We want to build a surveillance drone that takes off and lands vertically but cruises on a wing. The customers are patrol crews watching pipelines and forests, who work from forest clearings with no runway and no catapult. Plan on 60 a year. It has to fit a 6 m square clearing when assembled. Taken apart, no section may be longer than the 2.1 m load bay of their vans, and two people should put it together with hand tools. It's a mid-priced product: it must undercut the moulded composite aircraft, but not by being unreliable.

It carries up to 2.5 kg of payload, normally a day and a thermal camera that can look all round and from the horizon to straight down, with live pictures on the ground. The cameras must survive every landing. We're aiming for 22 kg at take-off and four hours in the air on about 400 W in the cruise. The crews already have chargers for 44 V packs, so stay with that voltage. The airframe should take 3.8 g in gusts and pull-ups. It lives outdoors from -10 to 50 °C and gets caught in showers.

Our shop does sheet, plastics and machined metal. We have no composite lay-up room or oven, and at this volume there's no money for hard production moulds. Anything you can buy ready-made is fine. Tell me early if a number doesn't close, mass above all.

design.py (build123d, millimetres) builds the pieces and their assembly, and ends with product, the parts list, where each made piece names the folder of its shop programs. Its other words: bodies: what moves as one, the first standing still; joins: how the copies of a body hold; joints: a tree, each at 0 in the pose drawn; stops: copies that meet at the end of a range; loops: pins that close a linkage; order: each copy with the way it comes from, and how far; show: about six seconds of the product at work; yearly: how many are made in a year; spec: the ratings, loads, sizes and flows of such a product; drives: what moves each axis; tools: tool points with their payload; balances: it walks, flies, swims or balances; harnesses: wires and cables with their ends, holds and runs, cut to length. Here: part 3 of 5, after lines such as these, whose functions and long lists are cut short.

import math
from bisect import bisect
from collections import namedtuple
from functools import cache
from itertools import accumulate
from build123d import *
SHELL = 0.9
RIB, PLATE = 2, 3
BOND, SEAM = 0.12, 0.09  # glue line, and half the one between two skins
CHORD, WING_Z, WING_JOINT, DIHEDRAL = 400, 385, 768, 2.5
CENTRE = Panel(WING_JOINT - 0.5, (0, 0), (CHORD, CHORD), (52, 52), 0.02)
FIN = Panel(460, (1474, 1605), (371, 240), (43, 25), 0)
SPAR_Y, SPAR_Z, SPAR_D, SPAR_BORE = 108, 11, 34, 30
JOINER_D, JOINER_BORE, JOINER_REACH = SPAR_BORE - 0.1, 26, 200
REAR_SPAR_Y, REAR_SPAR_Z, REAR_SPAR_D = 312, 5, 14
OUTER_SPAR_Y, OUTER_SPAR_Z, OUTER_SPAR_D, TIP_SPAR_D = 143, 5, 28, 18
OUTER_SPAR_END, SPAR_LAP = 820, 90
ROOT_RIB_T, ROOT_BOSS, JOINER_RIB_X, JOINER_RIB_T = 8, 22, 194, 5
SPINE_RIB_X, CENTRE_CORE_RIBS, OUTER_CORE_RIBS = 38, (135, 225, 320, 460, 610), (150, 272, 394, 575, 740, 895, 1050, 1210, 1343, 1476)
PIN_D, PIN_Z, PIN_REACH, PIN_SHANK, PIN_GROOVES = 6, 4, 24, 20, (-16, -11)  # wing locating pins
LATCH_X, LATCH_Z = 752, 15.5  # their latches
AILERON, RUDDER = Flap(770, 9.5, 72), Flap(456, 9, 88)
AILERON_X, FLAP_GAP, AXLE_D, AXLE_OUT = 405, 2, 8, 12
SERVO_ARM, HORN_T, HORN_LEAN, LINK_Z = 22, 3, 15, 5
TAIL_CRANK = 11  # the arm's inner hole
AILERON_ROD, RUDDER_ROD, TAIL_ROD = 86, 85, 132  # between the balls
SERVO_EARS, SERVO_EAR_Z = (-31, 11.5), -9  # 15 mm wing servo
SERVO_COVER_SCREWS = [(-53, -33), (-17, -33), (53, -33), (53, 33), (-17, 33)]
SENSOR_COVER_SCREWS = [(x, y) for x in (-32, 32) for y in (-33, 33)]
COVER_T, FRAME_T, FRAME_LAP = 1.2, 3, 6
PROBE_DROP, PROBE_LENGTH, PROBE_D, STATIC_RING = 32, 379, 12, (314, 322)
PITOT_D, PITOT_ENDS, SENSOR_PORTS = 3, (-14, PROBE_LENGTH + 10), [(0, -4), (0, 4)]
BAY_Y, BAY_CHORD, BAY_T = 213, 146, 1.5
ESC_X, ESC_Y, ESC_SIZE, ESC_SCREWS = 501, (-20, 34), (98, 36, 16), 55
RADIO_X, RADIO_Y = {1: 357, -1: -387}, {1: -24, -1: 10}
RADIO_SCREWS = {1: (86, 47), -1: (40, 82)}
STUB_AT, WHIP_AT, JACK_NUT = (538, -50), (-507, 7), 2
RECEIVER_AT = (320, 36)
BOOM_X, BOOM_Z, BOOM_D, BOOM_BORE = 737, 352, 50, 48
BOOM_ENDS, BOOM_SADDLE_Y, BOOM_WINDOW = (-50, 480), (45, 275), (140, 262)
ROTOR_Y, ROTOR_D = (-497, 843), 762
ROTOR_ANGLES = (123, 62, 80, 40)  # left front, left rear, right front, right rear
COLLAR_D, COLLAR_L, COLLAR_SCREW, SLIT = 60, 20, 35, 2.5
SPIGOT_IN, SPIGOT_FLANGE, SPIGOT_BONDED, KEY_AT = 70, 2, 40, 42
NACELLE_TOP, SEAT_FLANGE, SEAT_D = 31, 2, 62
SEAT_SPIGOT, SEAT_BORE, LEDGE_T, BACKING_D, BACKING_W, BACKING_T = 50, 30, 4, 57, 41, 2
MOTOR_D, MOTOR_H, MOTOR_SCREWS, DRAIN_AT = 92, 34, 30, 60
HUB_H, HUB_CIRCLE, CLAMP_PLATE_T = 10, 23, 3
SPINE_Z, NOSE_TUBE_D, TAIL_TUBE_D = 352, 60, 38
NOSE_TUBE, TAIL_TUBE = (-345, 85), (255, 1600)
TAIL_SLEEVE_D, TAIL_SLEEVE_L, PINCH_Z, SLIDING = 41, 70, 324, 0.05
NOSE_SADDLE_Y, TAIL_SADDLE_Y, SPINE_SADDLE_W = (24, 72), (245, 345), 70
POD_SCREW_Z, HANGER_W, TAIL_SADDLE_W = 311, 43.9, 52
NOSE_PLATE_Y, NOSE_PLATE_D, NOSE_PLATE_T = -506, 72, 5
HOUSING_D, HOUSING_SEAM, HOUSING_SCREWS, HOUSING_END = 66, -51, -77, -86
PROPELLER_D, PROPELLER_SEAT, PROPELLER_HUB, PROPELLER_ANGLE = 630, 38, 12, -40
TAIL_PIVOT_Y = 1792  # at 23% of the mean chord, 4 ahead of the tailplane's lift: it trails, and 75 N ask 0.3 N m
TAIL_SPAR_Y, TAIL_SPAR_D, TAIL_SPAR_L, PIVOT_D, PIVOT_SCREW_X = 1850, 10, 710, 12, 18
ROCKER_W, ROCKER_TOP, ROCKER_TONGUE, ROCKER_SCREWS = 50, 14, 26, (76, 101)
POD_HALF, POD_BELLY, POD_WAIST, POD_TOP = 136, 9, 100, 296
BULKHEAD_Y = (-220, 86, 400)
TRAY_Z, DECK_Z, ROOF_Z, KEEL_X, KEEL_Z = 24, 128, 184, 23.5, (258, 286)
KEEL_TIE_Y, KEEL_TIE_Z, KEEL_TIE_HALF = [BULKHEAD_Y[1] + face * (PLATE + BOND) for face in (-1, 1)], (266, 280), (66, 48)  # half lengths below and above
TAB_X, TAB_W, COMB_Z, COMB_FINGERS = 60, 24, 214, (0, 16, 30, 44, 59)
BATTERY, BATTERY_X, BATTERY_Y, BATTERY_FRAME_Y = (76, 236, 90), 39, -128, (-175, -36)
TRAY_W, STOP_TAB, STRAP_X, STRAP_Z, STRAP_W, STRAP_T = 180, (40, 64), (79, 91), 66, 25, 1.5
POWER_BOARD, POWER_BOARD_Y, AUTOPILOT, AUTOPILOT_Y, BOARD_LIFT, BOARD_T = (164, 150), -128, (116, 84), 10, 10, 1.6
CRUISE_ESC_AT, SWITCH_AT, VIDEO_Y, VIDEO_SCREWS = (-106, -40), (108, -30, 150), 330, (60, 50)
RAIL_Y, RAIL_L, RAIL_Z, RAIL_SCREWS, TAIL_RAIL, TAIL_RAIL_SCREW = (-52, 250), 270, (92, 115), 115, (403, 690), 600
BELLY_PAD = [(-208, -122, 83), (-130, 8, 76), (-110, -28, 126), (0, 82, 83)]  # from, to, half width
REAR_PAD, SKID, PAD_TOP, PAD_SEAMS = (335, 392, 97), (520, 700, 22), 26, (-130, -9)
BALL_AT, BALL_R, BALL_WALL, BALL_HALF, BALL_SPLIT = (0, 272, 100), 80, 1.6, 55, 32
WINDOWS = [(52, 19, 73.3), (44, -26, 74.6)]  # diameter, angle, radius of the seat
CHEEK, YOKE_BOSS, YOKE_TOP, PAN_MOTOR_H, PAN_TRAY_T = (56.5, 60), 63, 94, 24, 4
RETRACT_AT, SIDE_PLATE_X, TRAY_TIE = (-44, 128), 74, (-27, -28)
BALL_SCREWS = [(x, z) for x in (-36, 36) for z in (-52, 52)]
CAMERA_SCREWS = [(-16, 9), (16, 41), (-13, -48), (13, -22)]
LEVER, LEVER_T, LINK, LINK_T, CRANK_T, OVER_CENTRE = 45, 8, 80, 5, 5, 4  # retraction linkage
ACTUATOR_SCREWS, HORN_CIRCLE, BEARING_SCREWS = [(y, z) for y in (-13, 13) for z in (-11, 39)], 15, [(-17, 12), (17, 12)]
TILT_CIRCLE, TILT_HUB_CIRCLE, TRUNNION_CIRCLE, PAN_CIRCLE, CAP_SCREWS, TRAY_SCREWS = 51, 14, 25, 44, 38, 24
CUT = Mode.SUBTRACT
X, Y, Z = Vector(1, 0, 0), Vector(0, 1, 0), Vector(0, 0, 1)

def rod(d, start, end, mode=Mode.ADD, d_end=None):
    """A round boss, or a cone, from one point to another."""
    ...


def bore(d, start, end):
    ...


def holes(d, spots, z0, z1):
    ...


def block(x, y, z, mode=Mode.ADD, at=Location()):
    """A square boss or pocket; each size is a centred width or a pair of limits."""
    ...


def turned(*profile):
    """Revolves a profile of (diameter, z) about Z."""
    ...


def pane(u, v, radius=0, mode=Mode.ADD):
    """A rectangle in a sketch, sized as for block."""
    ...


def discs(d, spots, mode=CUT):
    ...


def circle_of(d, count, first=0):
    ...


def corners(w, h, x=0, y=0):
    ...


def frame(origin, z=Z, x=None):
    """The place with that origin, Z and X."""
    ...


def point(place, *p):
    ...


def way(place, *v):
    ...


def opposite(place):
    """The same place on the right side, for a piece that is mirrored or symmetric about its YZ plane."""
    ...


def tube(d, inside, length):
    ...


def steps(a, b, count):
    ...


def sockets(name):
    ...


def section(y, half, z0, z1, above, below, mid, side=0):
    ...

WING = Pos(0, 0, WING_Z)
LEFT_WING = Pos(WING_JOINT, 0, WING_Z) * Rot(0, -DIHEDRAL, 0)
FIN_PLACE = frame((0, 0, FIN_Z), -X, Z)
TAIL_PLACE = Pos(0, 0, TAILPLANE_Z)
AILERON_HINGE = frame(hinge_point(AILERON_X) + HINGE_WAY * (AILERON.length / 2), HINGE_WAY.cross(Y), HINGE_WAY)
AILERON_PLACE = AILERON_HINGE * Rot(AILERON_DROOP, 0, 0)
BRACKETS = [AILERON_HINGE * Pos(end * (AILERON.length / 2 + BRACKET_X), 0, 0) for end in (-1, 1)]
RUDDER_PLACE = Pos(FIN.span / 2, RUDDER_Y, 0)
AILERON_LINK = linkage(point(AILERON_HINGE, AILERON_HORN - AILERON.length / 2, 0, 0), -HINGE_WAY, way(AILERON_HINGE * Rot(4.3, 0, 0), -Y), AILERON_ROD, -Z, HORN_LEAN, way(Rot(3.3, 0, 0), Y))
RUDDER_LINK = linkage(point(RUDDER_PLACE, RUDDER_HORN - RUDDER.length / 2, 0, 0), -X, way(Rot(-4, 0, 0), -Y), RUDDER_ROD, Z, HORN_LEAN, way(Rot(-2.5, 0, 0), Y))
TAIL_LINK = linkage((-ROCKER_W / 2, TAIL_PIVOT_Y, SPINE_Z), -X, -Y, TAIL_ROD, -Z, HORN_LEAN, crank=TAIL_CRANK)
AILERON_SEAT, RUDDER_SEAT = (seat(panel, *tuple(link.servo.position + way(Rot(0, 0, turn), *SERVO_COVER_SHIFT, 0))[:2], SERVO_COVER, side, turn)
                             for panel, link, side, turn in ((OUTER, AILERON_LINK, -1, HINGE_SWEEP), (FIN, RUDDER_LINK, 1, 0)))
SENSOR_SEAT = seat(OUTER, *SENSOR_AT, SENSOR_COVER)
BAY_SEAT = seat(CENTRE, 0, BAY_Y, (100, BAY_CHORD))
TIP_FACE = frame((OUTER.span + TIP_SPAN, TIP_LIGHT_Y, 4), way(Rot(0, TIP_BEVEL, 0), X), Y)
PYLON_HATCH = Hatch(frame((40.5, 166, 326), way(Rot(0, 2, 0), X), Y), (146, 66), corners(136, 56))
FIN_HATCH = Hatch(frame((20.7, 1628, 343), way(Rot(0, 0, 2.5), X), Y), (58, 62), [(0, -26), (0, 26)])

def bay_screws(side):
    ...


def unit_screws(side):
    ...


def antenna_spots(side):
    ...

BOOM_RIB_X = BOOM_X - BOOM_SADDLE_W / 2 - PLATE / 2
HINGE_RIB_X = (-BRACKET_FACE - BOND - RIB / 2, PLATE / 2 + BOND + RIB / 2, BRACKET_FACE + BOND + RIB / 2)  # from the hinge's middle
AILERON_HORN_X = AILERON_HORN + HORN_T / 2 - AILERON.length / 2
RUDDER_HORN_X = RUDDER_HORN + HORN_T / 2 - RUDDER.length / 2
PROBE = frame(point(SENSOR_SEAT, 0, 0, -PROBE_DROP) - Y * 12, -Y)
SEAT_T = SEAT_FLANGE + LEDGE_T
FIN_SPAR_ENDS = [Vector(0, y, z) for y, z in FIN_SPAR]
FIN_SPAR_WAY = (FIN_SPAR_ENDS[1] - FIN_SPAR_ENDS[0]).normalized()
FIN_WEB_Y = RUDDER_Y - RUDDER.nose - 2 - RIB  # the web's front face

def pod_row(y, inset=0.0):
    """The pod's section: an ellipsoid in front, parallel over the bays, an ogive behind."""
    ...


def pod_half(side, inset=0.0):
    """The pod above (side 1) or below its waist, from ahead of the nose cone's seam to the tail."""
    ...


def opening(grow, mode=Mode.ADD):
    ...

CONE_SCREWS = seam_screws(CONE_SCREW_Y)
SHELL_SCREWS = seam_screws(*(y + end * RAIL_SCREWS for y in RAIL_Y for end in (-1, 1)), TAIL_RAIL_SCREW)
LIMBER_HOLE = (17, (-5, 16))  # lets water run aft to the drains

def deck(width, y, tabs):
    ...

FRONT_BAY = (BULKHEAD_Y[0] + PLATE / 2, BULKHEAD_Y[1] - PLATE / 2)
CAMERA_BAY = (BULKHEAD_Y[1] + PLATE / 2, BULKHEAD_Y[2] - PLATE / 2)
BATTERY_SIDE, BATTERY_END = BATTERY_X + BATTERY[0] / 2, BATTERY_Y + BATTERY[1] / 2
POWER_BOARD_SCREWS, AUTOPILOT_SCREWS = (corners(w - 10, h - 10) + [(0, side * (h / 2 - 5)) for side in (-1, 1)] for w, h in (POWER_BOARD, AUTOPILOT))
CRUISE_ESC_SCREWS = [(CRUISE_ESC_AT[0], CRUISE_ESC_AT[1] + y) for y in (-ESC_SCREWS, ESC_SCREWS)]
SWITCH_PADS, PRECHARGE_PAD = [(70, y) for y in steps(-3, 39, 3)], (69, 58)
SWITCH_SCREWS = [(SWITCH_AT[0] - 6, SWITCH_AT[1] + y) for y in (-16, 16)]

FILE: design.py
def make_battery_tray():
    with BuildPart() as part:
        with BuildSketch():
            deck(TRAY_W, FRONT_BAY, [FRONT_BAY[1]])
            pane(2 * STRAP_X[0] - 17, (FRONT_BAY[0] - PLATE, FRONT_BAY[0]))  # rests in the front bulkhead's window
            for side in (1, -1):
                for y in ((-165, -112), (-100, -46), (15, 70)):
                    pane((side * 14, side * 62), y, 10, CUT)
                pane((side * (STOP_TAB[0] - 0.1), side * (STOP_TAB[1] + 0.1)), (BATTERY_END - 0.1, BATTERY_END + PLATE + 0.1), mode=CUT)
        extrude(amount=PLATE)
    return part.part


def make_battery_frame():
    """Stands the tray and the deck on the belly, and guides the packs as they slide in."""
    top = TRAY_Z + PLATE + BATTERY[2]
    with BuildPart() as part:
        with BuildSketch(Plane.XZ):
            add(Face(Plane.XZ.to_local_coords(section(*pod_row(0, SHELL + BOND)))))
            pane(400, (RAIL_Z[0] - 4, 400), mode=CUT)
            pane(2 * BATTERY_SIDE + 17, (TRAY_Z, DECK_Z), 2)
            pane(2 * BATTERY_SIDE + 2, (TRAY_Z + 1, top + 1), 2, CUT)
            pane(TRAY_W + 0.2, (TRAY_Z - 0.1, TRAY_Z + PLATE + 0.1), mode=CUT)
            for x, z in (((90, 124), (38, 78)), ((-124, -90), (38, 78)), LIMBER_HOLE):
                pane(x, z, 8, CUT)
        extrude(amount=PLATE / 2, both=True)
    return part.part


def make_battery_stop():
    """Stands between the tray and the deck, and ties them together."""
    with BuildPart() as part:
        with BuildSketch(Plane.XZ):
            pane(150, (PLATE, DECK_Z - TRAY_Z), 2)
            for side in (1, -1):
                pane((side * STOP_TAB[0], side * STOP_TAB[1]), (0, 10))
                pane((side * 30, side * 63), (18, 86), 10, CUT)
        extrude(amount=PLATE / 2, both=True)
    return part.part


def make_avionics_deck():
    with BuildPart() as part:
        with BuildSketch():
            deck(255, FRONT_BAY, FRONT_BAY)
            discs(3.4, [(x, y + POWER_BOARD_Y) for x, y in POWER_BOARD_SCREWS] + [(x, y + AUTOPILOT_Y) for x, y in AUTOPILOT_SCREWS] + CRUISE_ESC_SCREWS + SWITCH_SCREWS)
            with Locations(CRUISE_ESC_AT):
                RectangleRounded(ESC_SIZE[1] + 0.6, ESC_SIZE[0] + 0.6, 6.3, mode=CUT)
            for x, y in ((130, (-186, -70)), (84, (-20, 40)), ((88, 118), (-205, -70)), ((70, 118), (10, 70))):
                pane(x, y, 10, CUT)
        extrude(amount=RIB)
    return part.part


ROOF_HOLES = [(-58, 170), (8, 125)]  # the turret's and the retraction motor's wires


def make_camera_bay_roof():
    with BuildPart() as part:
        with BuildSketch():
            deck(234, CAMERA_BAY, CAMERA_BAY)
            discs(3.4, corners(*VIDEO_SCREWS, 0, VIDEO_Y))
            discs(22, ROOF_HOLES)
        extrude(amount=RIB)
    return part.part


def make_keel():
    """Carries the bulkheads, and so the batteries, from the two hangers under the spine."""
    ears = (NOSE_SADDLE_Y[1], TAIL_SADDLE_Y[1])
    with BuildPart() as part:
        with BuildSketch(Plane.YZ) as outline:
            pane((BULKHEAD_Y[0] - PLATE, BULKHEAD_Y[2] + 2 * PLATE), KEEL_Z, 1)
            for y in ears:
                pane((y - 10, y + 10), (KEEL_Z[0], POD_SCREW_Z + 8), 7)
            fillet([v for v in outline.vertices() if abs(v.Y - KEEL_Z[1]) < 0.01 and min(abs(v.X - y) for y in ears) < 11], 10)
            discs(5.5, [(y, POD_SCREW_Z) for y in ears])
            for y in ((-200, -170), (-160, -130), (200, 230), (240, 270), (280, 310)):
                pane(y, (KEEL_Z[0] + 7, KEEL_Z[1] - 7), 6, CUT)
            for y in KEEL_TIE_Y:
                pane((y - PLATE / 2 - 0.1, y + PLATE / 2 + 0.1), (KEEL_TIE_Z[0] - 0.1, KEEL_TIE_Z[1] + 0.1), mode=CUT)
        extrude(amount=PLATE / 2, both=True)
    return part.part


def make_keel_tie():
    """Passes through both keels and is bonded flat to the middle bulkhead, across its notches; the pod hangs on one at each face."""
    edge = list(zip(KEEL_TIE_HALF, KEEL_TIE_Z))
    with BuildPart() as part:
        with BuildSketch(Plane.XZ):
            Polygon(*edge, *[(-x, z) for x, z in edge[::-1]], align=None)
        extrude(amount=PLATE / 2, both=True)
    return part.part


def pad(outline):
    """A drafted foam pad whose top follows the belly."""
    extrude(outline, PAD_TOP, taper=-2)
    add(pod_half(-1, -BOND), mode=CUT)


def belly_pad_outline():
    with BuildSketch(mode=Mode.PRIVATE) as outline:
        for y0, y1, half in BELLY_PAD:
            pane(2 * half, (y0, y1))
        fillet([v for v in outline.vertices() if abs(v.X) > 120 or v.Y < -200 or v.Y > 80], 12)
        fillet([v for v in outline.vertices() if abs(v.X) < 90 and -130 < v.Y < 8], 3)
    return outline.sketch


def rear_pad_outline():
    with BuildSketch(mode=Mode.PRIVATE) as outline:
        pane(2 * REAR_PAD[2], REAR_PAD[:2])
        opening(7, CUT)
        fillet([v for v in outline.vertices() if abs(v.X) > 30], 5)
    return outline.sketch


def pad_seams():
    with BuildPart(mode=Mode.PRIVATE) as ridges:
        with BuildSketch(Plane.YZ):
            with Locations(*[(y, 0) for y in PAD_SEAMS]):
                Trapezoid(7, 6, 70)
        extrude(amount=100, both=True)
    return ridges.part


def make_belly_pad():
    with BuildPart() as part:
        pad(belly_pad_outline())
        add(pad_seams(), mode=CUT)
    return part.part


def make_rear_pad():
    with BuildPart() as part:
        pad(rear_pad_outline())
    return part.part


def make_camera_surround():
    with BuildPart() as part:
        with BuildSketch(Plane.XY.offset(POD_BELLY - 2)):
            opening(6)
        extrude(amount=12)
        add(pod_half(-1, -BOND), mode=CUT)
        with BuildSketch(Plane.XY.offset(POD_BELLY - 2)):
            opening(1.5)
        extrude(amount=10)
        with BuildSketch():
            opening(0)
        extrude(amount=30, mode=CUT)
    return part.part


def make_tail_skid():
    with BuildPart() as part:
        with BuildSketch():
            pane(2 * SKID[2], SKID[:2], SKID[2] - 0.5)
        extrude(amount=POD_WAIST - 5)
        add(Pos(0, 0, -7) * pod_half(-1, -BOND), mode=Mode.INTERSECT)
        rod(11, (0, 655, 58), (0, 724, 64))  # bumper spur
        add(pod_half(-1, -BOND), mode=CUT)
    return part.part


def circuit_board(size, screws, large_holes=()):
    with BuildPart() as part:
        with BuildSketch():
            pane(*size, 3)
            discs(3.2, screws)
        extrude(amount=BOARD_T)
        for d, spots in large_holes:
            holes(d, spots, 0, BOARD_T)
    return part.part


def make_power_board():
    return circuit_board(POWER_BOARD, POWER_BOARD_SCREWS, [(4.4, SWITCH_PADS), (1.5, [PRECHARGE_PAD])])


def make_autopilot_board():
    return circuit_board(AUTOPILOT, AUTOPILOT_SCREWS)


# ---------------------------------------------------------------- camera turret

TURRET = frame(BALL_AT, -Y, X)
RETRACT = point(TURRET, 0, *RETRACT_AT)


def window_way(angle):
    return way(Rot(-angle, 0, 0), -Y)


def ball_skin():
    """The hollow ball between its flat sides."""
    for inset, mode in ((0, Mode.ADD), (BALL_WALL, CUT)):
        with BuildSketch() as profile:
            Circle(BALL_R - inset)
            pane(2 * (BALL_HALF - inset), (0, 100), mode=Mode.INTERSECT)
        revolve(profile.sketch, Axis.X, mode=mode)


def make_camera_ball():
    with BuildPart() as part:
        ball_skin()
        for x, z in BALL_SCREWS:
            rod(8, (x, BALL_SPLIT - 12, z), (x, BALL_SPLIT, z))
            rod(6, (x, BALL_SPLIT - 6, z), (x * 1.17, BALL_SPLIT - 6, z * 1.17))
            bore(2.3, (x, BALL_SPLIT - 13, z), (x, BALL_SPLIT, z))
        block(200, (BALL_SPLIT, 100), 200, CUT)
        for d, angle, r in WINDOWS:
            rod(d + 3, window_way(angle) * (r - 2), window_way(angle) * (r + 1))
            bore(d + 0.3, window_way(angle) * r, window_way(angle) * 90)
            bore(d - 5, window_way(angle) * 60, window_way(angle) * 90)
        rod(61, X * 43, X * BALL_HALF)  # tilt motor
        bore(57, X * 51, X * BALL_HALF)
        bore(46.4, X * 40, X * BALL_HALF)
        for y, z in circle_of(TILT_CIRCLE, 4, 45):
            bore(1.7, (42, y, z), (52, y, z))
        rod(31, X * -48, X * -BALL_HALF)  # 6802 bearing
        bore(24.3, X * -50, X * -BALL_HALF)
        bore(21, X * -40, X * -BALL_HALF)
    return part.part


def make_ball_cover():
    with BuildPart() as part:
        ball_skin()
        block(200, (-100, BALL_SPLIT + 0.2), 200, CUT)
        for x, z in BALL_SCREWS:
            add(Solid.make_cylinder(4.5, 30, Plane((x, BALL_SPLIT + 2, z), z_dir=Y)) & Solid.make_sphere(BALL_R - 0.5))
            bore(3.2, (x, BALL_SPLIT, z), (x, 70, z))
            bore(6.2, (x, BALL_SPLIT + 4.5, z), (x, 70, z))
    return part.part


def make_camera_plate():
    with BuildPart() as part:
        with BuildSketch(Plane.XZ.offset(-BALL_SPLIT)):
            Circle(69.5)
            pane(90, 200, mode=Mode.INTERSECT)
            discs(3.4, BALL_SCREWS + CAMERA_SCREWS)
            pane((-11, 8), (-36, 32), 4, CUT)  # the cameras' sockets
            pane((-20, 22), (-15, 1), 3, CUT)
            pane(50, (-9, -5))  # tie bar
        extrude(amount=-2)
    return part.part


def pane_of_glass(d):
    with BuildPart() as part:
        rod(d, (0, 0, 0), (0, 0, 2))
    return part.part


def make_daylight_window():
    return pane_of_glass(WINDOWS[0][0])


def make_thermal_window():
    return pane_of_glass(WINDOWS[1][0])


def camera(name, size, z, front, lens, screws):
    with BuildPart() as part:
        block(size, (front + 28, BALL_SPLIT), (z - size / 2, z + size / 2))
        rod(lens, (0, front + 28, z), (0, front, z))
        rod(lens - 4, (0, front, z), (0, front + 4, z), CUT, lens - 16)
        for u, v in screws:
            bore(3, (u, BALL_SPLIT, v), (u, BALL_SPLIT - 6, v))
        sockets(name)
    return part.part


def make_daylight_camera():
    return camera("Daylight camera", 48, 25, -54, 46, CAMERA_SCREWS[:2])


def make_thermal_camera():
    return camera("Thermal camera", 40, -35, -47, 38, CAMERA_SCREWS[2:])


def make_yoke():
    with BuildPart() as part:
        with BuildSketch(Plane.XY.offset(YOKE_TOP)):
            Circle(68.5)
            pane(130, 76, mode=Mode.INTERSECT)
            discs(3.4, circle_of(PAN_CIRCLE, 4, 45))
            discs(24, [(0, 0)])
        extrude(amount=-4)
        for side in (1, -1):
            rod(106, X * side * CHEEK[0], X * side * CHEEK[1])
            block((side * CHEEK[0], side * 65), 40, (32, YOKE_TOP))
            for y in (-CAP_SCREWS, CAP_SCREWS):
                rod(8, (side * CHEEK[1], y, 0), (side * YOKE_BOSS, y, 0))
                bore(1.7, (side * 50, y, 0), (side * 70, y, 0))
        block((-63.6, -50), 12, (20, YOKE_TOP - 4), CUT)  # wire channel
        for y in ((2, 4.5), (-4.5, -2)):
            block((-70, -60), y, (47.5, 52.5), CUT)  # cable tie
        rod(33, X * -CHEEK[1], X * -YOKE_BOSS)
        bore(17.3, X * -50, X * -70)
        for y, z in circle_of(TRUNNION_CIRCLE, 3, 30):
            bore(1.7, (-50, y, z), (-70, y, z))
        for y, z in circle_of(TILT_HUB_CIRCLE, 3, 30):
            bore(3.4, (50, y, z), (70, y, z))
    return part.part


def make_cheek_cap():
    with BuildPart() as part:
        with BuildSketch():
            Circle(BALL_R)
            Circle(BALL_R - BALL_WALL, mode=CUT)
            pane((CHEEK[1], 100), (0, 100), mode=Mode.INTERSECT)
        revolve(axis=Axis.X)
        block((50, 65.3), 40.6, (30, 100), CUT)
        for y in (-CAP_SCREWS, CAP_SCREWS):
            add(Solid.make_cylinder(4, 20, Plane((YOKE_BOSS, y, 0), z_dir=X)) & Solid.make_sphere(BALL_R - 0.5))
            bore(2.5, (50, y, 0), (90, y, 0))
            bore(5, (YOKE_BOSS + 3, y, 0), (90, y, 0))
    return part.part

def make_trunnion():
    """Hollow, for the wires; Z runs inward from the yoke's outer face."""
    seat = YOKE_BOSS - BALL_HALF
    with BuildPart() as part:
        turned((12, -3), (32, -3), (32, 0), (17, 0), (17, seat), (15.005, seat), (15.005, seat + 5.5), (14, seat + 6), (10, seat + 6), (10, -2))  # 15 k5 for the 6802
        holes(2.5, circle_of(TRUNNION_CIRCLE, 3, 30), -3, 0)
    return part.part


def make_tilt_motor():
    with BuildPart() as part:
        turned((0, 32), (46, 32), (46, 51), (56, 51), (56, 53), (20.1, 53), (20.1, 40), (0, 40))
        holes(2.4, circle_of(TILT_CIRCLE, 4, 45), 51, 53)
    return part.part


def make_tilt_motor_output():
    with BuildPart() as part:
        turned((0, 40.1), (20, 40.1), (20, 53.1), (34, 53.1), (34, CHEEK[0]), (0, CHEEK[0]))
        holes(3, circle_of(TILT_HUB_CIRCLE, 3, 30), CHEEK[0] - 6, CHEEK[0])
    return part.part


TRAY_FACE = YOKE_TOP + PAN_MOTOR_H


def make_pan_motor():
    with BuildPart() as part:
        turned((30.1, YOKE_TOP + 6), (62, YOKE_TOP + 6), (62, TRAY_FACE), (14, TRAY_FACE), (14, TRAY_FACE - 3), (30.1, TRAY_FACE - 3))
        holes(3, circle_of(PAN_CIRCLE, 4, 45), TRAY_FACE - 6, TRAY_FACE)
        sockets("Pan motor")
    return part.part


def make_pan_motor_output():
    with BuildPart() as part:
        turned((22, YOKE_TOP), (58, YOKE_TOP), (58, YOKE_TOP + 5.9), (30, YOKE_TOP + 5.9), (30, TRAY_FACE - 3.1), (22, TRAY_FACE - 3.1))
        holes(3, circle_of(PAN_CIRCLE, 4, 45), YOKE_TOP, YOKE_TOP + 5.9)
    return part.part


def make_slip_ring():
    with BuildPart() as part:
        turned((0, 5), (12.5, 5), (12.5, 2), (27, 2), (27, 0), (12.5, 0), (12.5, -16), (6.1, -16), (6.1, -14), (9.1, -14), (9.1, -4), (0, -4))
        holes(3.2, circle_of(20, 2), 0, 2)
    return part.part


def make_slip_ring_rotor():
    with BuildPart() as part:
        turned((0, -4.1), (9, -4.1), (9, -13.9), (6, -13.9), (6, -19), (0, -19))
    return part.part


def make_pan_tray():
    with BuildPart() as part:
        with BuildSketch():
            pane(68, (RETRACT_AT[0] - 8, 30), 8)
            discs(13, [(0, 0)])
            discs(4.5, [(TRAY_TIE[0], TRAY_TIE[1] + y) for y in (-4, 4)])
            discs(3, circle_of(20, 2))  # M3
            discs(3.4, circle_of(PAN_CIRCLE, 4, 45))
            discs(4.5, [(x, RETRACT_AT[0]) for x in (-TRAY_SCREWS, TRAY_SCREWS)])
        extrude(amount=PAN_TRAY_T)
    return part.part


# A crank and link swing the turret. Stowed, the crank stands past dead centre with its toe on the middle bulkhead, so a landing's shock misses the gears; lowered, it is at the other dead centre.
# The pieces are drawn with X aft, Y up and Z to the left.
CRANK = LEVER * math.sin(math.radians(45))
LEVER_EYE = Vector(-CRANK, -CRANK)
CRANK_EYE = way(Rot(0, 0, -OVER_CENTRE), 0, -CRANK, 0)
LINK_SPAN = Vector(CRANK_EYE.X, math.sqrt(LINK**2 - CRANK_EYE.X**2))
CRANK_AT = LEVER_EYE + LINK_SPAN - CRANK_EYE
BUSH_FACES = (SIDE_PLATE_X - PLATE / 2, -SIDE_PLATE_X - PLATE / 2)
LINK_X = SIDE_PLATE_X + 4 + LEVER_T  # the outer face of lever and crank


def make_retract_shaft():
    left, right, d = BUSH_FACES[0] - 1.2, BUSH_FACES[1] + 1.2, 11.96
    with BuildPart() as part:
        turned((0, right - 8), (d - 1, right - 8), (d, right - 7.5), (d, right), (16, right), (16, left), (d, left), (d, LINK_X - 0.5), (d - 1, LINK_X), (0, LINK_X))
        block((RETRACT_AT[1] - TRAY_FACE - PAN_TRAY_T, 10), 20, 70, CUT)  # the tray's seat
        for z in (-TRAY_SCREWS, TRAY_SCREWS):
            bore(4, (-10, 0, z), (10, 0, z))  # M4
        bore(4, (0, -10, LINK_X - LEVER_T / 2), (0, 10, LINK_X - LEVER_T / 2))  # the lever's pin
    return part.part


def make_retract_lever():
    with BuildPart() as part:
        with BuildSketch():
            Circle(10)
            discs(12, [LEVER_EYE], Mode.ADD)
            make_hull()
            discs(12, [(0, 0)])
            discs(5, [LEVER_EYE])  # M5
        extrude(amount=LEVER_T / 2, both=True)
        bore(4, Y * -20, Y * 20)
    return part.part


def make_retract_crank():
    toe = (CAMERA_BAY[0] - RETRACT.Y - CRANK_AT.X + 4, CRANK_EYE.Y)
    with BuildPart() as part:
        with BuildSketch():
            Circle(12.5)
            discs(12, [CRANK_EYE], Mode.ADD)
            discs(8, [toe], Mode.ADD)
            make_hull()
            discs(5, [CRANK_EYE])  # M5
            discs(6, [(0, 0)])
        extrude(amount=-CRANK_T)
        with Locations(*circle_of(HORN_CIRCLE, 4, 45)):
            CounterSinkHole(1.6, 3.4, counter_sink_angle=90)
    return part.part


def make_retract_link():
    with BuildPart() as part:
        with BuildSketch():
            SlotCenterPoint((LINK / 2, 0), (0, 0), 14)
            discs(6.05, [(0, 0), (LINK, 0)])
        extrude(amount=LINK_T)
    return part.part


def side_plate(drive):
    with BuildPart() as part:
        with BuildSketch(Plane.YZ):
            pane((CAMERA_BAY[0] - RETRACT.Y, 23), (-20, ROOF_Z - RETRACT.Z), 2)
            if drive:
                discs(14.2, [(0, 0)])
                discs(23, [CRANK_AT])
                discs(3.4, [CRANK_AT + Vector(spot) for spot in ACTUATOR_SCREWS])
            else:
                pane((-42, 9), (52, 114), 10, CUT)
                pane(21, (-40, 10.5), 10, CUT)  # the shaft drops out here once the bearing plate is off
                discs(3.4, BEARING_SCREWS)
        extrude(amount=PLATE / 2, both=True)
    return part.part


def make_drive_side_plate():
    return side_plate(True)


def make_bush_side_plate():
    return side_plate(False)


def make_bearing_plate():
    with BuildPart() as part:
        with BuildSketch():
            Circle(12)
            discs(10, BEARING_SCREWS, Mode.ADD)
            make_hull()
            discs(14.2, [(0, 0)])
            discs(3, BEARING_SCREWS)  # M3
        extrude(amount=-PLATE)
    return part.part


def make_flanged_bush():
    with BuildPart() as part:
        turned((12, 1), (20, 1), (20, 0), (14, 0), (14, -5), (12, -5))
    return part.part


def make_retract_motor():
    with BuildPart() as part:
        with BuildSketch():
            pane(34, (-15, 43), 3)
        extrude(amount=-44)
        holes(12.1, [(0, 0)], -10, 0)
        holes(3, ACTUATOR_SCREWS, -6, 0)
        sockets("Retract motor")
    return part.part


HORN_FACE = LINK_X - CRANK_T - BUSH_FACES[0]


def make_retract_motor_shaft():
    with BuildPart() as part:
        turned((0, -9.9), (12, -9.9), (12, 0.1), (22, 0.1), (22, HORN_FACE), (5.95, HORN_FACE), (5.95, HORN_FACE + 2), (0, HORN_FACE + 2))
        holes(3, circle_of(HORN_CIRCLE, 4, 45), HORN_FACE - 7, HORN_FACE)
    return part.part


# ---------------------------------------------------------------- bought units

def make_servo():
    with BuildPart() as part:
        block(15, (-27.5, 8), (-30, 0))
        block(15, (SERVO_EARS[0] - 3, SERVO_EARS[1] + 3), (SERVO_EAR_Z, SERVO_EAR_Z + 2))
        fillet(part.edges().filter_by(Axis.Z), 1)
        holes(2.4, [(0, y) for y in SERVO_EARS], -20, 0)
        holes(6, [(0, 0)], -8, 0)
        sockets("Servo")
    return part.part


def make_servo_arm():
    with BuildPart() as part:
        turned((0, -7.9), (5.9, -7.9), (5.9, 0.1), (10, 0.1), (10, LINK_Z), (0, LINK_Z))  # 25-tooth spline
        with BuildSketch(Plane.XY.offset(LINK_Z)):
            pane(7, (0, SERVO_ARM + 3.5), 3.4)
            discs(3, [(0, SERVO_ARM), (0, TAIL_CRANK)])
        extrude(amount=-3)
    return part.part


def make_rod_end():
    with BuildPart() as part:
        Cylinder(6, 4.5)
        rod(5.8, Y * 5, Y * 21)
        bore(3, Y * 11, Y * 21)
        Sphere(4, mode=CUT)
    return part.part


def make_rod_end_ball():
    with BuildPart() as part:
        Sphere(3.97)
        block(10, 10, 6, Mode.INTERSECT)
        holes(3.05, [(0, 0)], -3, 3)
    return part.part


def threaded_rod(between):
    with BuildPart() as part:
        rod(3, (0, 0, 0), (0, 0, 25 - between))
    return part.part


def make_aileron_pushrod():
    return threaded_rod(AILERON_ROD)


def make_rudder_pushrod():
    return threaded_rod(RUDDER_ROD)


def make_tailplane_pushrod():
    return threaded_rod(TAIL_ROD)


def make_pushrod_sleeve():
    return tube(5, 3.1, TAIL_ROD - 44)


def make_motor_controller():
    with BuildPart() as part:
        with BuildSketch(Plane.XY.offset(-9)):
            pane(*ESC_SIZE[:2], 6)
        extrude(amount=9 + ESC_SIZE[2])
        block(2 * ESC_SCREWS + 8, 20, (0, 5))
        with Locations((0, 0, -9)), GridLocations(6, 0, 15, 1):
            Box(3, 50, 12, mode=CUT)
        with Locations((0, 0, -9)), GridLocations(0, 6, 1, 5):
            Box(ESC_SIZE[0], 3, 12, mode=CUT)  # pin fins
        holes(3, [(-ESC_SCREWS, 0), (ESC_SCREWS, 0)], 0, 5)
        sockets("Motor controller")
    return part.part


def module(name, size, screws=(), ports=()):
    with BuildPart() as part:
        with BuildSketch():
            pane(*size[:2], 3)
        extrude(amount=size[2])
        chamfer(part.edges().group_by(Axis.Z)[-1], 1)
        holes(3, screws, 0, 6)
        holes(4.5, ports, 0, 6)
        sockets(name)
    return part.part


def make_command_radio():
    return module("Command radio", (94, 55, 14), corners(*RADIO_SCREWS[1]))


def make_data_radio():
    return module("Data radio", (50, 90, 14), corners(*RADIO_SCREWS[-1]))


def make_video_processor():
    return module("Video processor", (70, 60, 20), corners(*VIDEO_SCREWS))


def make_satellite_receiver():
    return module("Satellite receiver", (44, 40, 13))


def make_airspeed_sensor():
    return module("Airspeed sensor", (18, 26, 12), ports=SENSOR_PORTS)


def make_compass():
    return module("Compass", (18, 26, 12))


def make_antenna_jack():
    with BuildPart() as part:
        with BuildSketch():
            RegularPolygon(4.6, 6)
        extrude(amount=2)
        rod(4, (0, 0, 2), (0, 0, 6))
        rod(6.35, (0, 0, 0), (0, 0, -10))  # SMA, 1/4-36
    return part.part


def make_jack_nut():
    with BuildPart() as part:
        with BuildSketch():
            RegularPolygon(4.6, 6)
            discs(6.35, [(0, 0)])
        extrude(amount=-JACK_NUT)
    return part.part


def make_stub_antenna():
    with BuildPart() as part:
        turned((6.35, 0), (13, 0), (13, -12), (10, -16), (9, -62), (6, -65), (0, -65), (0, -7), (6.35, -7))
    return part.part


def make_whip_antenna():
    with BuildPart() as part:
        turned((6.35, 0), (14, 0), (14, -28), (10, -30), (0, -30), (0, -7), (6.35, -7))
        rod(11, (0, 0, -21), (0, 14, -21.5))
        rod(17, (0, 14, -21.5), (0, 180, -42), d_end=8)
    return part.part


def make_battery():
    with BuildPart() as part:
        block(*BATTERY[:2], (0, BATTERY[2]))
        fillet(part.edges().filter_by(Axis.Y), 6)
        sockets("Battery")
    return part.part


def make_battery_strap():
    """Runs across the front of both packs; each end goes round a bar of the front bulkhead and comes forward again."""
    front, back, t = BATTERY_END - BATTERY[1], FRONT_BAY[0], STRAP_T
    with BuildPart() as part:
        with BuildSketch():
            pane(2 * STRAP_X[0], (front - t, back))
            pane(2 * (STRAP_X[1] + t), (back, back + t))
            pane(2 * (STRAP_X[0] - t), (front, 0), mode=CUT)
            for side in (1, -1):
                pane((side * STRAP_X[1], side * (STRAP_X[1] + t)), (back - PLATE - t, back))
                Polygon(*[(side * x, y) for x, y in ((STRAP_X[1] + t, back - PLATE - t), (STRAP_X[1], back - PLATE), (STRAP_X[0], front + 11), (STRAP_X[0], front + 8))][::side], align=None)
        extrude(amount=STRAP_W / 2, both=True)
    return part.part


def make_arming_switch():
    floor = DECK_Z + RIB - SWITCH_AT[2]
    with BuildPart() as part:
        block((-20, 8), 56, (floor, 18))
        rod(18, X * 8, X * 17)
        block((10, 17), 2, 8, CUT)  # keyway
        holes(5, [(-10, y) for y in steps(-20, 20, 4)], 8, 18)  # terminals
        holes(3, [(x - SWITCH_AT[0], y - SWITCH_AT[1]) for x, y in SWITCH_SCREWS], floor, floor + 6)
    return part.part


def make_board_spacer():
    with BuildPart() as part:
        with BuildSketch():
            RegularPolygon(2.75, 6, major_radius=False)
            Circle(1.5, mode=CUT)
        extrude(amount=BOARD_LIFT)
    return part.part


def make_damper():
    with BuildPart() as part:
        turned((3, 0), (8, 0), (8, 2), (7, 3), (7, BOARD_LIFT - 3), (8, BOARD_LIFT - 2), (8, BOARD_LIFT), (3, BOARD_LIFT))
    return part.part


# ---------------------------------------------------------------- standard parts

def screw(d, length, head, height, key, domed=True):
    with BuildPart() as part:
        crown = [(head, 0.2 * height), (0.85 * head, 0.6 * height), (0.5 * head, height)] if domed else [(head, 0.9 * height), (0.9 * head, height)]
        turned((0, -length), (0.75 * d, -length), (d, 0.12 * d - length), (d, 0), (head, 0), *crown, (0, height))
        with BuildSketch(Plane.XY.offset(height)):
            RegularPolygon(key / 2, 6, major_radius=False)
        extrude(amount=-0.6 * height, mode=CUT)
    return part.part


def make_cover_screw():
    return screw(3, 5, 5.7, 1.65, 2)


def make_plate_screw():
    return screw(3, 5, 5.7, 1.65, 2)


def make_unit_screw():
    return screw(3, 6, 5.7, 1.65, 2)


def make_deck_screw():
    return screw(3, 6, 5.7, 1.65, 2)


def make_board_screw():
    return screw(3, 6, 5.7, 1.65, 2)


def make_roof_screw():
    return screw(3, 6, 5.7, 1.65, 2)


def make_housing_screw():
    return screw(3, 6, 5.7, 1.65, 2)


def make_cone_screw():
    return screw(3, 6, 5.7, 1.65, 2)


def make_camera_screw():
    return screw(3, 6, 5.7, 1.65, 2)


def make_slip_ring_screw():
    return screw(3, 5, 5.7, 1.65, 2)


def make_tilt_hub_screw():
    return screw(3, 8, 5.7, 1.65, 2)


def make_turret_screw():
    return screw(3, 8, 5.7, 1.65, 2)


def make_rocker_screw():
    return screw(3, 8, 5.7, 1.65, 2)


def make_link_screw():
    return screw(3, 10, 5.7, 1.65, 2)


def make_hub_screw():
    return screw(3, 18, 5.5, 3, 2.5, False)


def make_mount_screw():
    return screw(4, 14, 7, 4, 3, False)


def make_saddle_screw():
    return screw(4, 10, 7, 4, 3, False)


def make_pod_screw():
    return screw(5, 12, 8.5, 5, 4, False)


def make_tray_screw():
    return screw(4, 12, 7.6, 2.2, 2.5)


def make_spine_screw():
    return screw(4, 12, 7, 4, 3, False)


def make_tail_screw():
    return screw(4, 12, 7.6, 2.2, 2.5)


def make_shell_screw():
    return screw(3, 6, 5.7, 1.65, 2)


def make_pivot_set_screw():
    with BuildPart() as part:
        turned((0, -4), (2.3, -4), (3, -3.65), (3, 0), (0, 0))
        with BuildSketch():
            RegularPolygon(0.75, 6, major_radius=False)
        extrude(amount=-1.5, mode=CUT)
    return part.part


def make_clamp_screw():
    return screw(4, 16, 7, 4, 3, False)


def make_nose_screw():
    return screw(4, 12, 7.6, 2.2, 2.5)


def make_gearbox_screw():
    return screw(3, 8, 5.7, 1.65, 2)


def make_bearing_screw():
    return screw(3, 6, 5.7, 1.65, 2)


def make_hatch_screw():
    return screw(3, 5, 5.7, 1.65, 2)


def make_pinch_screw():
    return screw(4, 35, 7, 4, 3, False)


def make_crank_screw():
    with BuildPart() as part:
        turned((0, -10), (2.4, -10), (3, -9.7), (3, -1.86), (6.72, 0), (0, 0))
        with BuildSketch():
            RegularPolygon(1, 6, major_radius=False)
        extrude(amount=-1.3, mode=CUT)
    return part.part


def make_shoulder_screw():
    with BuildPart() as part:
        turned((0, -5), (4, -5), (5, -4.5), (5, 0), (5.98, 0), (5.98, 6), (10, 6), (10, 9.5), (9, 10), (0, 10))
        with BuildSketch(Plane.XY.offset(10)):
            RegularPolygon(1.5, 6, major_radius=False)
        extrude(amount=-2.5, mode=CUT)
    return part.part


def make_servo_screw():
    return screw(2.2, 9.5, 4.2, 1.8, 1.5)


def make_tilt_motor_screw():
    return screw(2.2, 9.5, 4.2, 1.8, 1.5)


def make_trunnion_screw():
    return screw(2.2, 9.5, 4.2, 1.8, 1.5)


def make_cheek_screw():
    return screw(2.2, 9.5, 4.2, 1.8, 1.5)


def make_bracket_screw():
    return screw(2.9, 6.5, 5.5, 2.4, 2)


def make_ball_cover_screw():
    return screw(2.9, 13, 5.5, 2.4, 2)


def make_set_screw():
    with BuildPart() as part:
        turned((0, -6), (3.1, -6), (4, -5.5), (4, 0), (0, 0))
        with BuildSketch():
            RegularPolygon(1, 6, major_radius=False)
        extrude(amount=-2, mode=CUT)
    return part.part


def make_insert():
    with BuildPart() as part:
        turned((3, 0), (4, 0), (4, -4), (3, -4))
    return part.part


def make_hatch_insert():
    return make_insert()


def dowel(d, length):
    with BuildPart() as part:
        turned((0, 0), (d - 0.4, 0), (d, 0.3), (d, length - 0.3), (d - 0.4, length), (0, length))
    return part.part


def make_arm_key():
    return dowel(3, 6)


def make_tail_pivot_pin():
    return dowel(4, ROCKER_W)


def make_lever_pin():
    return dowel(4, 20)


def make_tilt_bearing_inner():
    return tube(17.9, 15, 5)


def make_tilt_bearing_outer():
    return tube(24, 18, 5)


# ---------------------------------------------------------------- places of the copies; left comes before right, front before rear

def both(*places):
    return [*places, *map(opposite, places)]


def under(place, spots, z):
    """Screws that go up from the face at z."""
    return [place * Pos(x, y, z) * Rot(180, 0, 0) for x, y in spots]


def over(place, spots, z):
    return [place * Pos(x, y, z) for x, y in spots]


def flap_ribs(place, flap):
    return [place * Pos(x, 0, 0) for x in (RIB - flap.length / 2, -4, flap.length / 2 - RIB)]


ALONG_X, FLIP, HALF_TURN = frame((0, 0, 0), X), Rot(0, 180, 0), Rot(0, 0, 180)
FRAME_FLIP = Pos(0, 0, FRAME_T) * FLIP
BOOM = Pos(BOOM_X, 0, BOOM_Z)
BAY = WING * BAY_SEAT
ARMS = both(*(BOOM * frame((0, y, 0), Y * out, X * -out) for y, out in zip(BOOM_ENDS, (-1, 1))))
NACELLES = both(*(BOOM * Pos(0, y, 0) for y in ROTOR_Y))
MOTORS = [place * Pos(0, 0, NACELLE_TOP + SEAT_FLANGE) for place in NACELLES]
HUBS = [place * Pos(0, 0, MOTOR_H) * Rot(0, 0, angle) for place, angle in zip(MOTORS, ROTOR_ANGLES)]
COLLARS = [Pos(side * BOOM_X, y - out * COLLAR_L / 2, BOOM_Z) * Rot(0, 0, 90 + side * 90) for side in (1, -1) for y, out in zip(BOOM_ENDS, (-1, 1))]
BOOM_SADDLES = [Pos(side * BOOM_X, y, BOOM_Z) * Rot(0, 0, 90 - side * 90) for side in (1, -1) for y in BOOM_SADDLE_Y]
NOSE = frame((0, NOSE_PLATE_Y, SPINE_Z), -Y, X)
PROPELLER = NOSE * Rot(0, 0, PROPELLER_ANGLE)
TAIL_PIVOT = Pos(0, TAIL_PIVOT_Y, SPINE_Z)
LINKAGES = [(lambda p: LEFT_WING * p, AILERON_LINK), (lambda p: opposite(LEFT_WING * p), AILERON_LINK), (lambda p: FIN_PLACE * p, RUDDER_LINK), (lambda p: p, TAIL_LINK)]
SERVOS = [on(link.servo) for on, link in LINKAGES]
BALLS = [on(ball) for on, link in LINKAGES for ball in link.balls]
PUSHRODS = [on(link.rod) for on, link in LINKAGES]
AILERONS = both(LEFT_WING * AILERON_PLACE)
AILERON_WEB = LEFT_WING * AILERON_HINGE * Pos(0, -AILERON.nose - 2 - RIB / 2, 0)
SERVO_SEATS = [*both(LEFT_WING * AILERON_SEAT), FIN_PLACE * RUDDER_SEAT]
SENSOR_SEATS = both(LEFT_WING * SENSOR_SEAT)
LIGHTS = both(LEFT_WING * TIP_FACE)
CONTROLLERS = [*(BAY * Pos(side * ESC_X, y, 0) * Rot(0, 0, 90 - side * 90) for side in (1, -1) for y in ESC_Y), Pos(*CRUISE_ESC_AT, DECK_Z + RIB) * Rot(0, 0, 90)]
RADIOS = [BAY * Pos(RADIO_X[side], RADIO_Y[side], 0) for side in (1, -1)]
JACKS = over(BAY, antenna_spots(1) + antenna_spots(-1), 0)
POWER = Pos(0, POWER_BOARD_Y, DECK_Z + RIB + BOARD_LIFT)
PILOT = Pos(0, AUTOPILOT_Y, DECK_Z + RIB + BOARD_LIFT)
VIDEO = Pos(0, VIDEO_Y, ROOF_Z + RIB)
TILT = TURRET * ALONG_X
TRUNNION = TURRET * frame(X * -YOKE_BOSS, X)
TRAY = TURRET * Pos(0, 0, TRAY_FACE)
SHAFT = frame(RETRACT, X)
ACTUATOR = SHAFT * Pos(CRANK_AT) * Pos(0, 0, BUSH_FACES[0])
LINK_EYES = [SHAFT * Pos(eye + Z * LINK_X) for eye in (CRANK_AT + CRANK_EYE, LEVER_EYE)]
CAPS = [TURRET, TURRET * HALF_TURN]

PLACES = {
    "Main spar": [WING * frame((-CENTRE.span, SPAR_Y, SPAR_Z), X)],
    "Rear spar": [WING * frame((-CENTRE.span, REAR_SPAR_Y, REAR_SPAR_Z), X)],
    "Centre upper skin": [WING],
    "Centre lower skin": [WING],
    "Spine rib": both(WING * Pos(SPINE_RIB_X, 0, 0)),
    **{f"{side} centre {half} core": [WING] for side in ("Left", "Right") for half in ("upper", "lower")},
    "Boom rib": both(WING * Pos(BOOM_RIB_X, 0, 0)),
    "End rib": both(WING * Pos(CENTRE.span - PLATE / 2, 0, 0)),
    "Left bay frame": [BAY],
    "Right bay frame": [BAY],
    "Left bay plate": [BAY],
    "Right bay plate": [BAY],
    "Motor controller": CONTROLLERS,
    "Command radio": RADIOS[:1],
    "Data radio": RADIOS[1:],
    "Antenna jack": JACKS,
    "Jack nut": [place * Pos(0, 0, -BAY_T) for place in JACKS],
    "Stub antenna": [place * Pos(0, 0, -BAY_T - JACK_NUT) for place in JACKS[:2]],
    "Whip antenna": [JACKS[2] * Pos(0, 0, -BAY_T - JACK_NUT)],
    "Satellite receiver": [BAY * Pos(*RECEIVER_AT, 0) * HALF_TURN],
    "Wing latch": both(*(WING * Pos(LATCH_X, y, LATCH_Z) for y in BOOM_SADDLE_Y)),
    "Left upper skin": [LEFT_WING],
    "Left lower skin": [LEFT_WING],
    "Right upper skin": [opposite(LEFT_WING)],
    "Right lower skin": [opposite(LEFT_WING)],
    "Left root rib": [LEFT_WING],
    "Right root rib": [opposite(LEFT_WING)],
    "Left outer upper core": [LEFT_WING],
    "Left outer lower core": [LEFT_WING],
    "Right outer upper core": [opposite(LEFT_WING)],
    "Right outer lower core": [opposite(LEFT_WING)],
    "Joiner rib": both(LEFT_WING * Pos(JOINER_RIB_X, 0, 0)),
    **{f"{which} hinge rib": both(LEFT_WING * AILERON_HINGE * Pos(x, 0, 0)) for which, x in zip(("Inner", "Middle", "Outer"), HINGE_RIB_X)},
    "Hinge eye": both(LEFT_WING * AILERON_HINGE),
    "Aileron web": [AILERON_WEB, opposite(AILERON_WEB) * HALF_TURN],
    "Wing joiner": both(WING * frame((WING_JOINT - JOINER_REACH, SPAR_Y, SPAR_Z), X)),
    "Outer spar": both(LEFT_WING * frame((2.5, OUTER_SPAR_Y, OUTER_SPAR_Z), X)),
    "Tip spar": both(LEFT_WING * frame((OUTER_SPAR_END - SPAR_LAP, OUTER_SPAR_Y, OUTER_SPAR_Z), X)),
    "Spar bush": both(*(LEFT_WING * frame((OUTER_SPAR_END - x, OUTER_SPAR_Y, OUTER_SPAR_Z), X) for x in (SPAR_LAP, 15))),
    "Wing pin": both(*(WING * frame((WING_JOINT, y, PIN_Z), -X) for y in BOOM_SADDLE_Y)),
    "Left wing tip": [LEFT_WING],
    "Right wing tip": [opposite(LEFT_WING)],
    "Light lens": LIGHTS,
    "Red light board": LIGHTS[:1],
    "Green light board": LIGHTS[1:],
    "Aileron upper skin": AILERONS,
    "Left aileron lower skin": [AILERONS[0] * FLIP],
    "Right aileron lower skin": [AILERONS[1] * FLIP],
    "Aileron rib": both(*flap_ribs(AILERONS[0], AILERON)),
    "Aileron horn": both(AILERONS[0] * Pos(AILERON_HORN_X, 0, 0)),
    "Aileron axle": both(AILERONS[0] * frame(X * -(AILERON.length / 2 + AXLE_OUT), X)),
    "Hinge bracket": both(*(LEFT_WING * place for place in BRACKETS)),
    "Servo frame": [SERVO_SEATS[0], SERVO_SEATS[1] * FRAME_FLIP, SERVO_SEATS[2] * FRAME_FLIP],
    "Sensor frame": SENSOR_SEATS,
    "Left servo cover": SERVO_SEATS[:1],
    "Right servo cover": SERVO_SEATS[1:2],
    "Rudder servo cover": SERVO_SEATS[2:],
    "Probe mast": SENSOR_SEATS[:1],
    "Compass cover": SENSOR_SEATS[1:],
    "Airspeed sensor": [SENSOR_SEATS[0] * Pos(0, 0, FRAME_T)],
    "Compass": SENSOR_SEATS[1:],
    "Probe tube": [LEFT_WING * PROBE],
    "Static ring": [LEFT_WING * PROBE * Pos(0, 0, STATIC_RING[0])],
    "Probe head tube": [LEFT_WING * PROBE * Pos(0, 0, STATIC_RING[1])],
    "Pitot line": [LEFT_WING * PROBE * Pos(0, 0, PITOT_ENDS[0])],
    "Probe tip": [LEFT_WING * PROBE * Pos(0, 0, PROBE_LENGTH)],
    "Servo": SERVOS,
    "Servo arm": [on(link.arm) for on, link in LINKAGES],
    "Rod end": BALLS,
    "Rod end ball": BALLS,
    "Aileron pushrod": PUSHRODS[:2],
    "Rudder pushrod": PUSHRODS[2:3],
    "Tailplane pushrod": PUSHRODS[3:],
    "Pushrod sleeve": [PUSHRODS[3] * Pos(0, 0, -9.5) * FLIP],
    "Boom tube": both(BOOM),
    "Boom saddle": BOOM_SADDLES,
    "Left front fairing": [BOOM],
    "Left rear fairing": [BOOM],
    "Right front fairing": [opposite(BOOM)],
    "Right rear fairing": [opposite(BOOM)],
    "Arm collar": COLLARS,
    "Arm spigot": ARMS,
    "Arm key": [place * frame((0, BOOM_D / 2 - 0.15, -KEY_AT), -Y) for place in ARMS],
    "Front arm tube": [place * Pos(0, 0, SPIGOT_FLANGE) for place in ARMS[::2]],
    "Rear arm tube": [place * Pos(0, 0, SPIGOT_FLANGE) for place in ARMS[1::2]],
    "Front nacelle": NACELLES[::2],
    "Rear nacelle": NACELLES[1::2],
    "Leg": NACELLES[1::2],
    "Motor seat": MOTORS,
    "Backing plate": [place * Pos(0, 0, -SEAT_T - BACKING_T) for place in MOTORS],
    "Lift motor stator": MOTORS,
    "Lift motor bell": [place * Pos(0, 0, -MOTOR_H) for place in HUBS],
    "Lift propeller CW": HUBS[::3],
    "Lift propeller CCW": HUBS[1:3],
    "Hub clamp plate": [place * Pos(0, 0, HUB_H) for place in HUBS],
    "Nose saddle": [Pos(0, NOSE_SADDLE_Y[0], SPINE_Z)],
    "Front hanger saddle": [Pos(0, NOSE_SADDLE_Y[1], SPINE_Z)],
    "Tail saddle": [Pos(0, TAIL_SADDLE_Y[0], SPINE_Z)],
    "Tail spigot": [frame((0, TAIL_TUBE[0], SPINE_Z), Y)],
    "Tail screw": both(frame((TAIL_SADDLE_W / 2, TAIL_SADDLE_Y[0], SPINE_Z), X)),
    "Rear hanger saddle": [Pos(0, TAIL_SADDLE_Y[1], SPINE_Z)],
    "Tail sleeve": [frame((0, TAIL_SADDLE_Y[1], SPINE_Z), Y)],
    "Pinch screw": [frame((HANGER_W / 2, TAIL_SADDLE_Y[1], PINCH_Z), X)],
    "Nose tube": [frame((0, NOSE_TUBE[0], SPINE_Z), Y)],
    "Tail tube": [frame((0, TAIL_TUBE[0], SPINE_Z), Y)],
    "Front pylon": [Pos()],
    "Rear pylon": [Pos()],
    "Pylon hatch": [PYLON_HATCH.place],
    "Nose sleeve": [NOSE],
    "Motor housing": [NOSE],
    "Nose plate": [NOSE],
    "Cruise motor": [NOSE],
    "Cruise motor shaft": [PROPELLER],
    "Propeller driver": [PROPELLER],
    "Cruise propeller": [PROPELLER * Pos(0, 0, PROPELLER_SEAT)],
    "Spinner": [PROPELLER * Pos(0, 0, PROPELLER_SEAT + PROPELLER_HUB)],
    "Fin root": [Pos()],
    "Right fin skin": [FIN_PLACE],
    "Left fin skin": [FIN_PLACE],
    "Fin spar": [frame(FIN_SPAR_ENDS[0], FIN_SPAR_WAY)],
    "Right fin core": [FIN_PLACE],
    "Left fin core": [FIN_PLACE],
    "Fin hatch": [FIN_HATCH.place],
    "Fin web": [FIN_PLACE * Pos(FIN.span / 2, FIN_WEB_Y + RIB / 2, 0)],
    "Fin cap": [FIN_PLACE],
    "Right rudder skin": [FIN_PLACE * RUDDER_PLACE],
    "Left rudder skin": [FIN_PLACE * RUDDER_PLACE * FLIP],
    "Rudder rib": flap_ribs(FIN_PLACE * RUDDER_PLACE, RUDDER),
    "Rudder horn": [FIN_PLACE * RUDDER_PLACE * Pos(RUDDER_HORN_X, 0, 0)],
    "Rudder axle": [FIN_PLACE * RUDDER_PLACE * frame(X * -(RUDDER.length / 2 + AXLE_OUT), X)],
    "Pivot fitting": [TAIL_PIVOT * ALONG_X],
    "Pivot set screw": [TAIL_PIVOT * frame((PIVOT_SCREW_X, 0, -PIVOT_D / 2), -Z)],
    "Tail pivot pin": [TAIL_PIVOT * frame(X * -ROCKER_W / 2, X)],
    "Tailplane rocker": [TAIL_PIVOT],
    "Tailplane centre": [TAIL_PLACE],
    "Tailplane skin A": [TAIL_PLACE, TAIL_PLACE * FLIP],
    "Tailplane skin B": [TAIL_PLACE * FLIP, TAIL_PLACE],
    "Tailplane spar": [TAIL_PLACE * frame((-TAIL_SPAR_L / 2, TAIL_SPAR_Y, 0), X)],
    "Tailplane core A": [TAIL_PLACE, TAIL_PLACE * FLIP],
    "Tailplane core B": [TAIL_PLACE * FLIP, TAIL_PLACE],
    "Tailplane tip": [TAIL_PLACE, TAIL_PLACE * FLIP],
    "Belly shell": [Pos()],
    "Upper shell": [Pos()],
    "Air scoop": [Pos()],
    "Air duct": [Pos()],
    "Nose cone": [Pos()],
    "Nose ring": [Pos()],
    "Seam rail": [Pos(0, y, 0) * turn for y in RAIL_Y for turn in (Rot(), HALF_TURN)],
    "Tail rail": [Pos()],
    "Front bulkhead": [Pos(0, BULKHEAD_Y[0], 0)],
    "Middle bulkhead": [Pos(0, BULKHEAD_Y[1], 0)],
    "Cable comb": [Pos(0, BULKHEAD_Y[1], COMB_Z)],
    "Rear bulkhead": [Pos(0, BULKHEAD_Y[2], 0)],
    "Battery tray": [Pos(0, 0, TRAY_Z)],
    "Battery stop": [Pos(0, BATTERY_END + PLATE / 2, TRAY_Z)],
    "Avionics deck": [Pos(0, 0, DECK_Z)],
    "Camera bay roof": [Pos(0, 0, ROOF_Z)],
    "Keel": both(Pos(KEEL_X, 0, 0)),
    "Keel tie": [Pos(0, y, 0) for y in KEEL_TIE_Y],
    "Pod screw": both(*(frame((KEEL_X + PLATE / 2, y, POD_SCREW_Z), X) for y in (NOSE_SADDLE_Y[1], TAIL_SADDLE_Y[1]))),
    "Belly pad": [Pos()],
    "Rear pad": [Pos()],
    "Camera surround": [Pos()],
    "Tail skid": [Pos()],
    "Battery": both(Pos(BATTERY_X, BATTERY_Y, TRAY_Z + PLATE)),
    "Battery frame": [Pos(0, y, 0) for y in BATTERY_FRAME_Y],
    "Battery strap": [Pos(0, 0, STRAP_Z)],
    "Power board": [POWER],
    "Board spacer": over(POWER, POWER_BOARD_SCREWS, -BOARD_LIFT),
    "Autopilot board": [PILOT],
    "Damper": over(PILOT, AUTOPILOT_SCREWS, -BOARD_LIFT),
    "Arming switch": [Pos(*SWITCH_AT)],
    "Video processor": [VIDEO],
    "Drive side plate": [Pos(RETRACT + X * SIDE_PLATE_X)],
    "Bush side plate": [Pos(RETRACT - X * SIDE_PLATE_X)],
    "Bearing plate": [SHAFT * Pos(0, 0, BUSH_FACES[1])],
    "Flanged bush": [SHAFT * Pos(0, 0, BUSH_FACES[0]) * FLIP, SHAFT * Pos(0, 0, BUSH_FACES[1])],
    "Retract motor": [ACTUATOR],
    "Retract motor shaft": [ACTUATOR],
    "Retract crank": [ACTUATOR * Pos(0, 0, HORN_FACE + CRANK_T)],
    "Retract link": [LINK_EYES[1] * frame(Z * 0.5, Z, LINK_SPAN)],
    "Retract lever": [SHAFT * Pos(0, 0, LINK_X - LEVER_T / 2)],
    "Lever pin": [SHAFT * frame((0, -10, LINK_X - LEVER_T / 2), Y)],
    "Retract shaft": [SHAFT],

    "Pan tray": [TRAY],
    "Pan motor": [TURRET],
    "Pan motor output": [TURRET],
    "Slip ring": [TRAY * Pos(0, 0, PAN_TRAY_T)],
    "Slip ring rotor": [TRAY * Pos(0, 0, PAN_TRAY_T)],
    "Yoke": [TURRET],
    "Cheek cap": CAPS,
    "Trunnion": [TRUNNION],
    "Tilt bearing inner": [TRUNNION * Pos(0, 0, YOKE_BOSS - BALL_HALF)],
    "Tilt bearing outer": [TRUNNION * Pos(0, 0, YOKE_BOSS - BALL_HALF)],
    "Tilt motor": [TILT],
    "Tilt motor output": [TILT],
    "Camera ball": [TURRET],
    "Ball cover": [TURRET],
    "Camera plate": [TURRET],
    "Daylight camera": [TURRET],
    "Thermal camera": [TURRET],
    **{name: [TURRET * frame(window_way(angle) * r, window_way(angle))] for name, (_, angle, r) in zip(("Daylight window", "Thermal window"), WINDOWS)},
    "Plate screw": under(BAY, bay_screws(1) + bay_screws(-1), -BAY_T),
    "Unit screw": under(BAY, unit_screws(1) + unit_screws(-1), -BAY_T),
    "Cover screw": both(*under(SERVO_SEATS[0], SERVO_COVER_SCREWS, -COVER_T), *under(SENSOR_SEATS[0], SENSOR_COVER_SCREWS, -COVER_T)) + under(SERVO_SEATS[2], [(-x, y) for x, y in SERVO_COVER_SCREWS], -COVER_T),
    "Deck screw": under(POWER, POWER_BOARD_SCREWS, -BOARD_LIFT - RIB) + under(PILOT, AUTOPILOT_SCREWS, -BOARD_LIFT - RIB) + under(Pos(), CRUISE_ESC_SCREWS + SWITCH_SCREWS, DECK_Z),
    "Board screw": over(POWER, POWER_BOARD_SCREWS, BOARD_T) + over(PILOT, AUTOPILOT_SCREWS, BOARD_T),
    "Roof screw": under(VIDEO, corners(*VIDEO_SCREWS), -RIB),
    "Cone screw": CONE_SCREWS,
    "Shell screw": SHELL_SCREWS,
    "Housing screw": [NOSE * frame((x, y, HOUSING_SCREWS), (x, y, 0)) for x, y in circle_of(HOUSING_D, 4)],
    "Camera screw": [TURRET * frame((x, BALL_SPLIT + 2, z), Y) for x, z in CAMERA_SCREWS],
    "Slip ring screw": over(TRAY, circle_of(20, 2), PAN_TRAY_T + 2),
    "Tilt hub screw": over(TILT, circle_of(TILT_HUB_CIRCLE, 3, 30), CHEEK[1]),
    "Turret screw": over(TRAY, circle_of(PAN_CIRCLE, 4, 45), PAN_TRAY_T) + under(TURRET, circle_of(PAN_CIRCLE, 4, 45), YOKE_TOP - 4),
    "Rocker screw": over(TAIL_PIVOT, [(0, ROCKER_SCREWS[0])], ROCKER_TOP + 5) + under(TAIL_PIVOT, [(0, ROCKER_SCREWS[1])], ROCKER_TOP - HORN_T),
    "Link screw": [place * Pos(0, 0, 3) for place in BALLS],
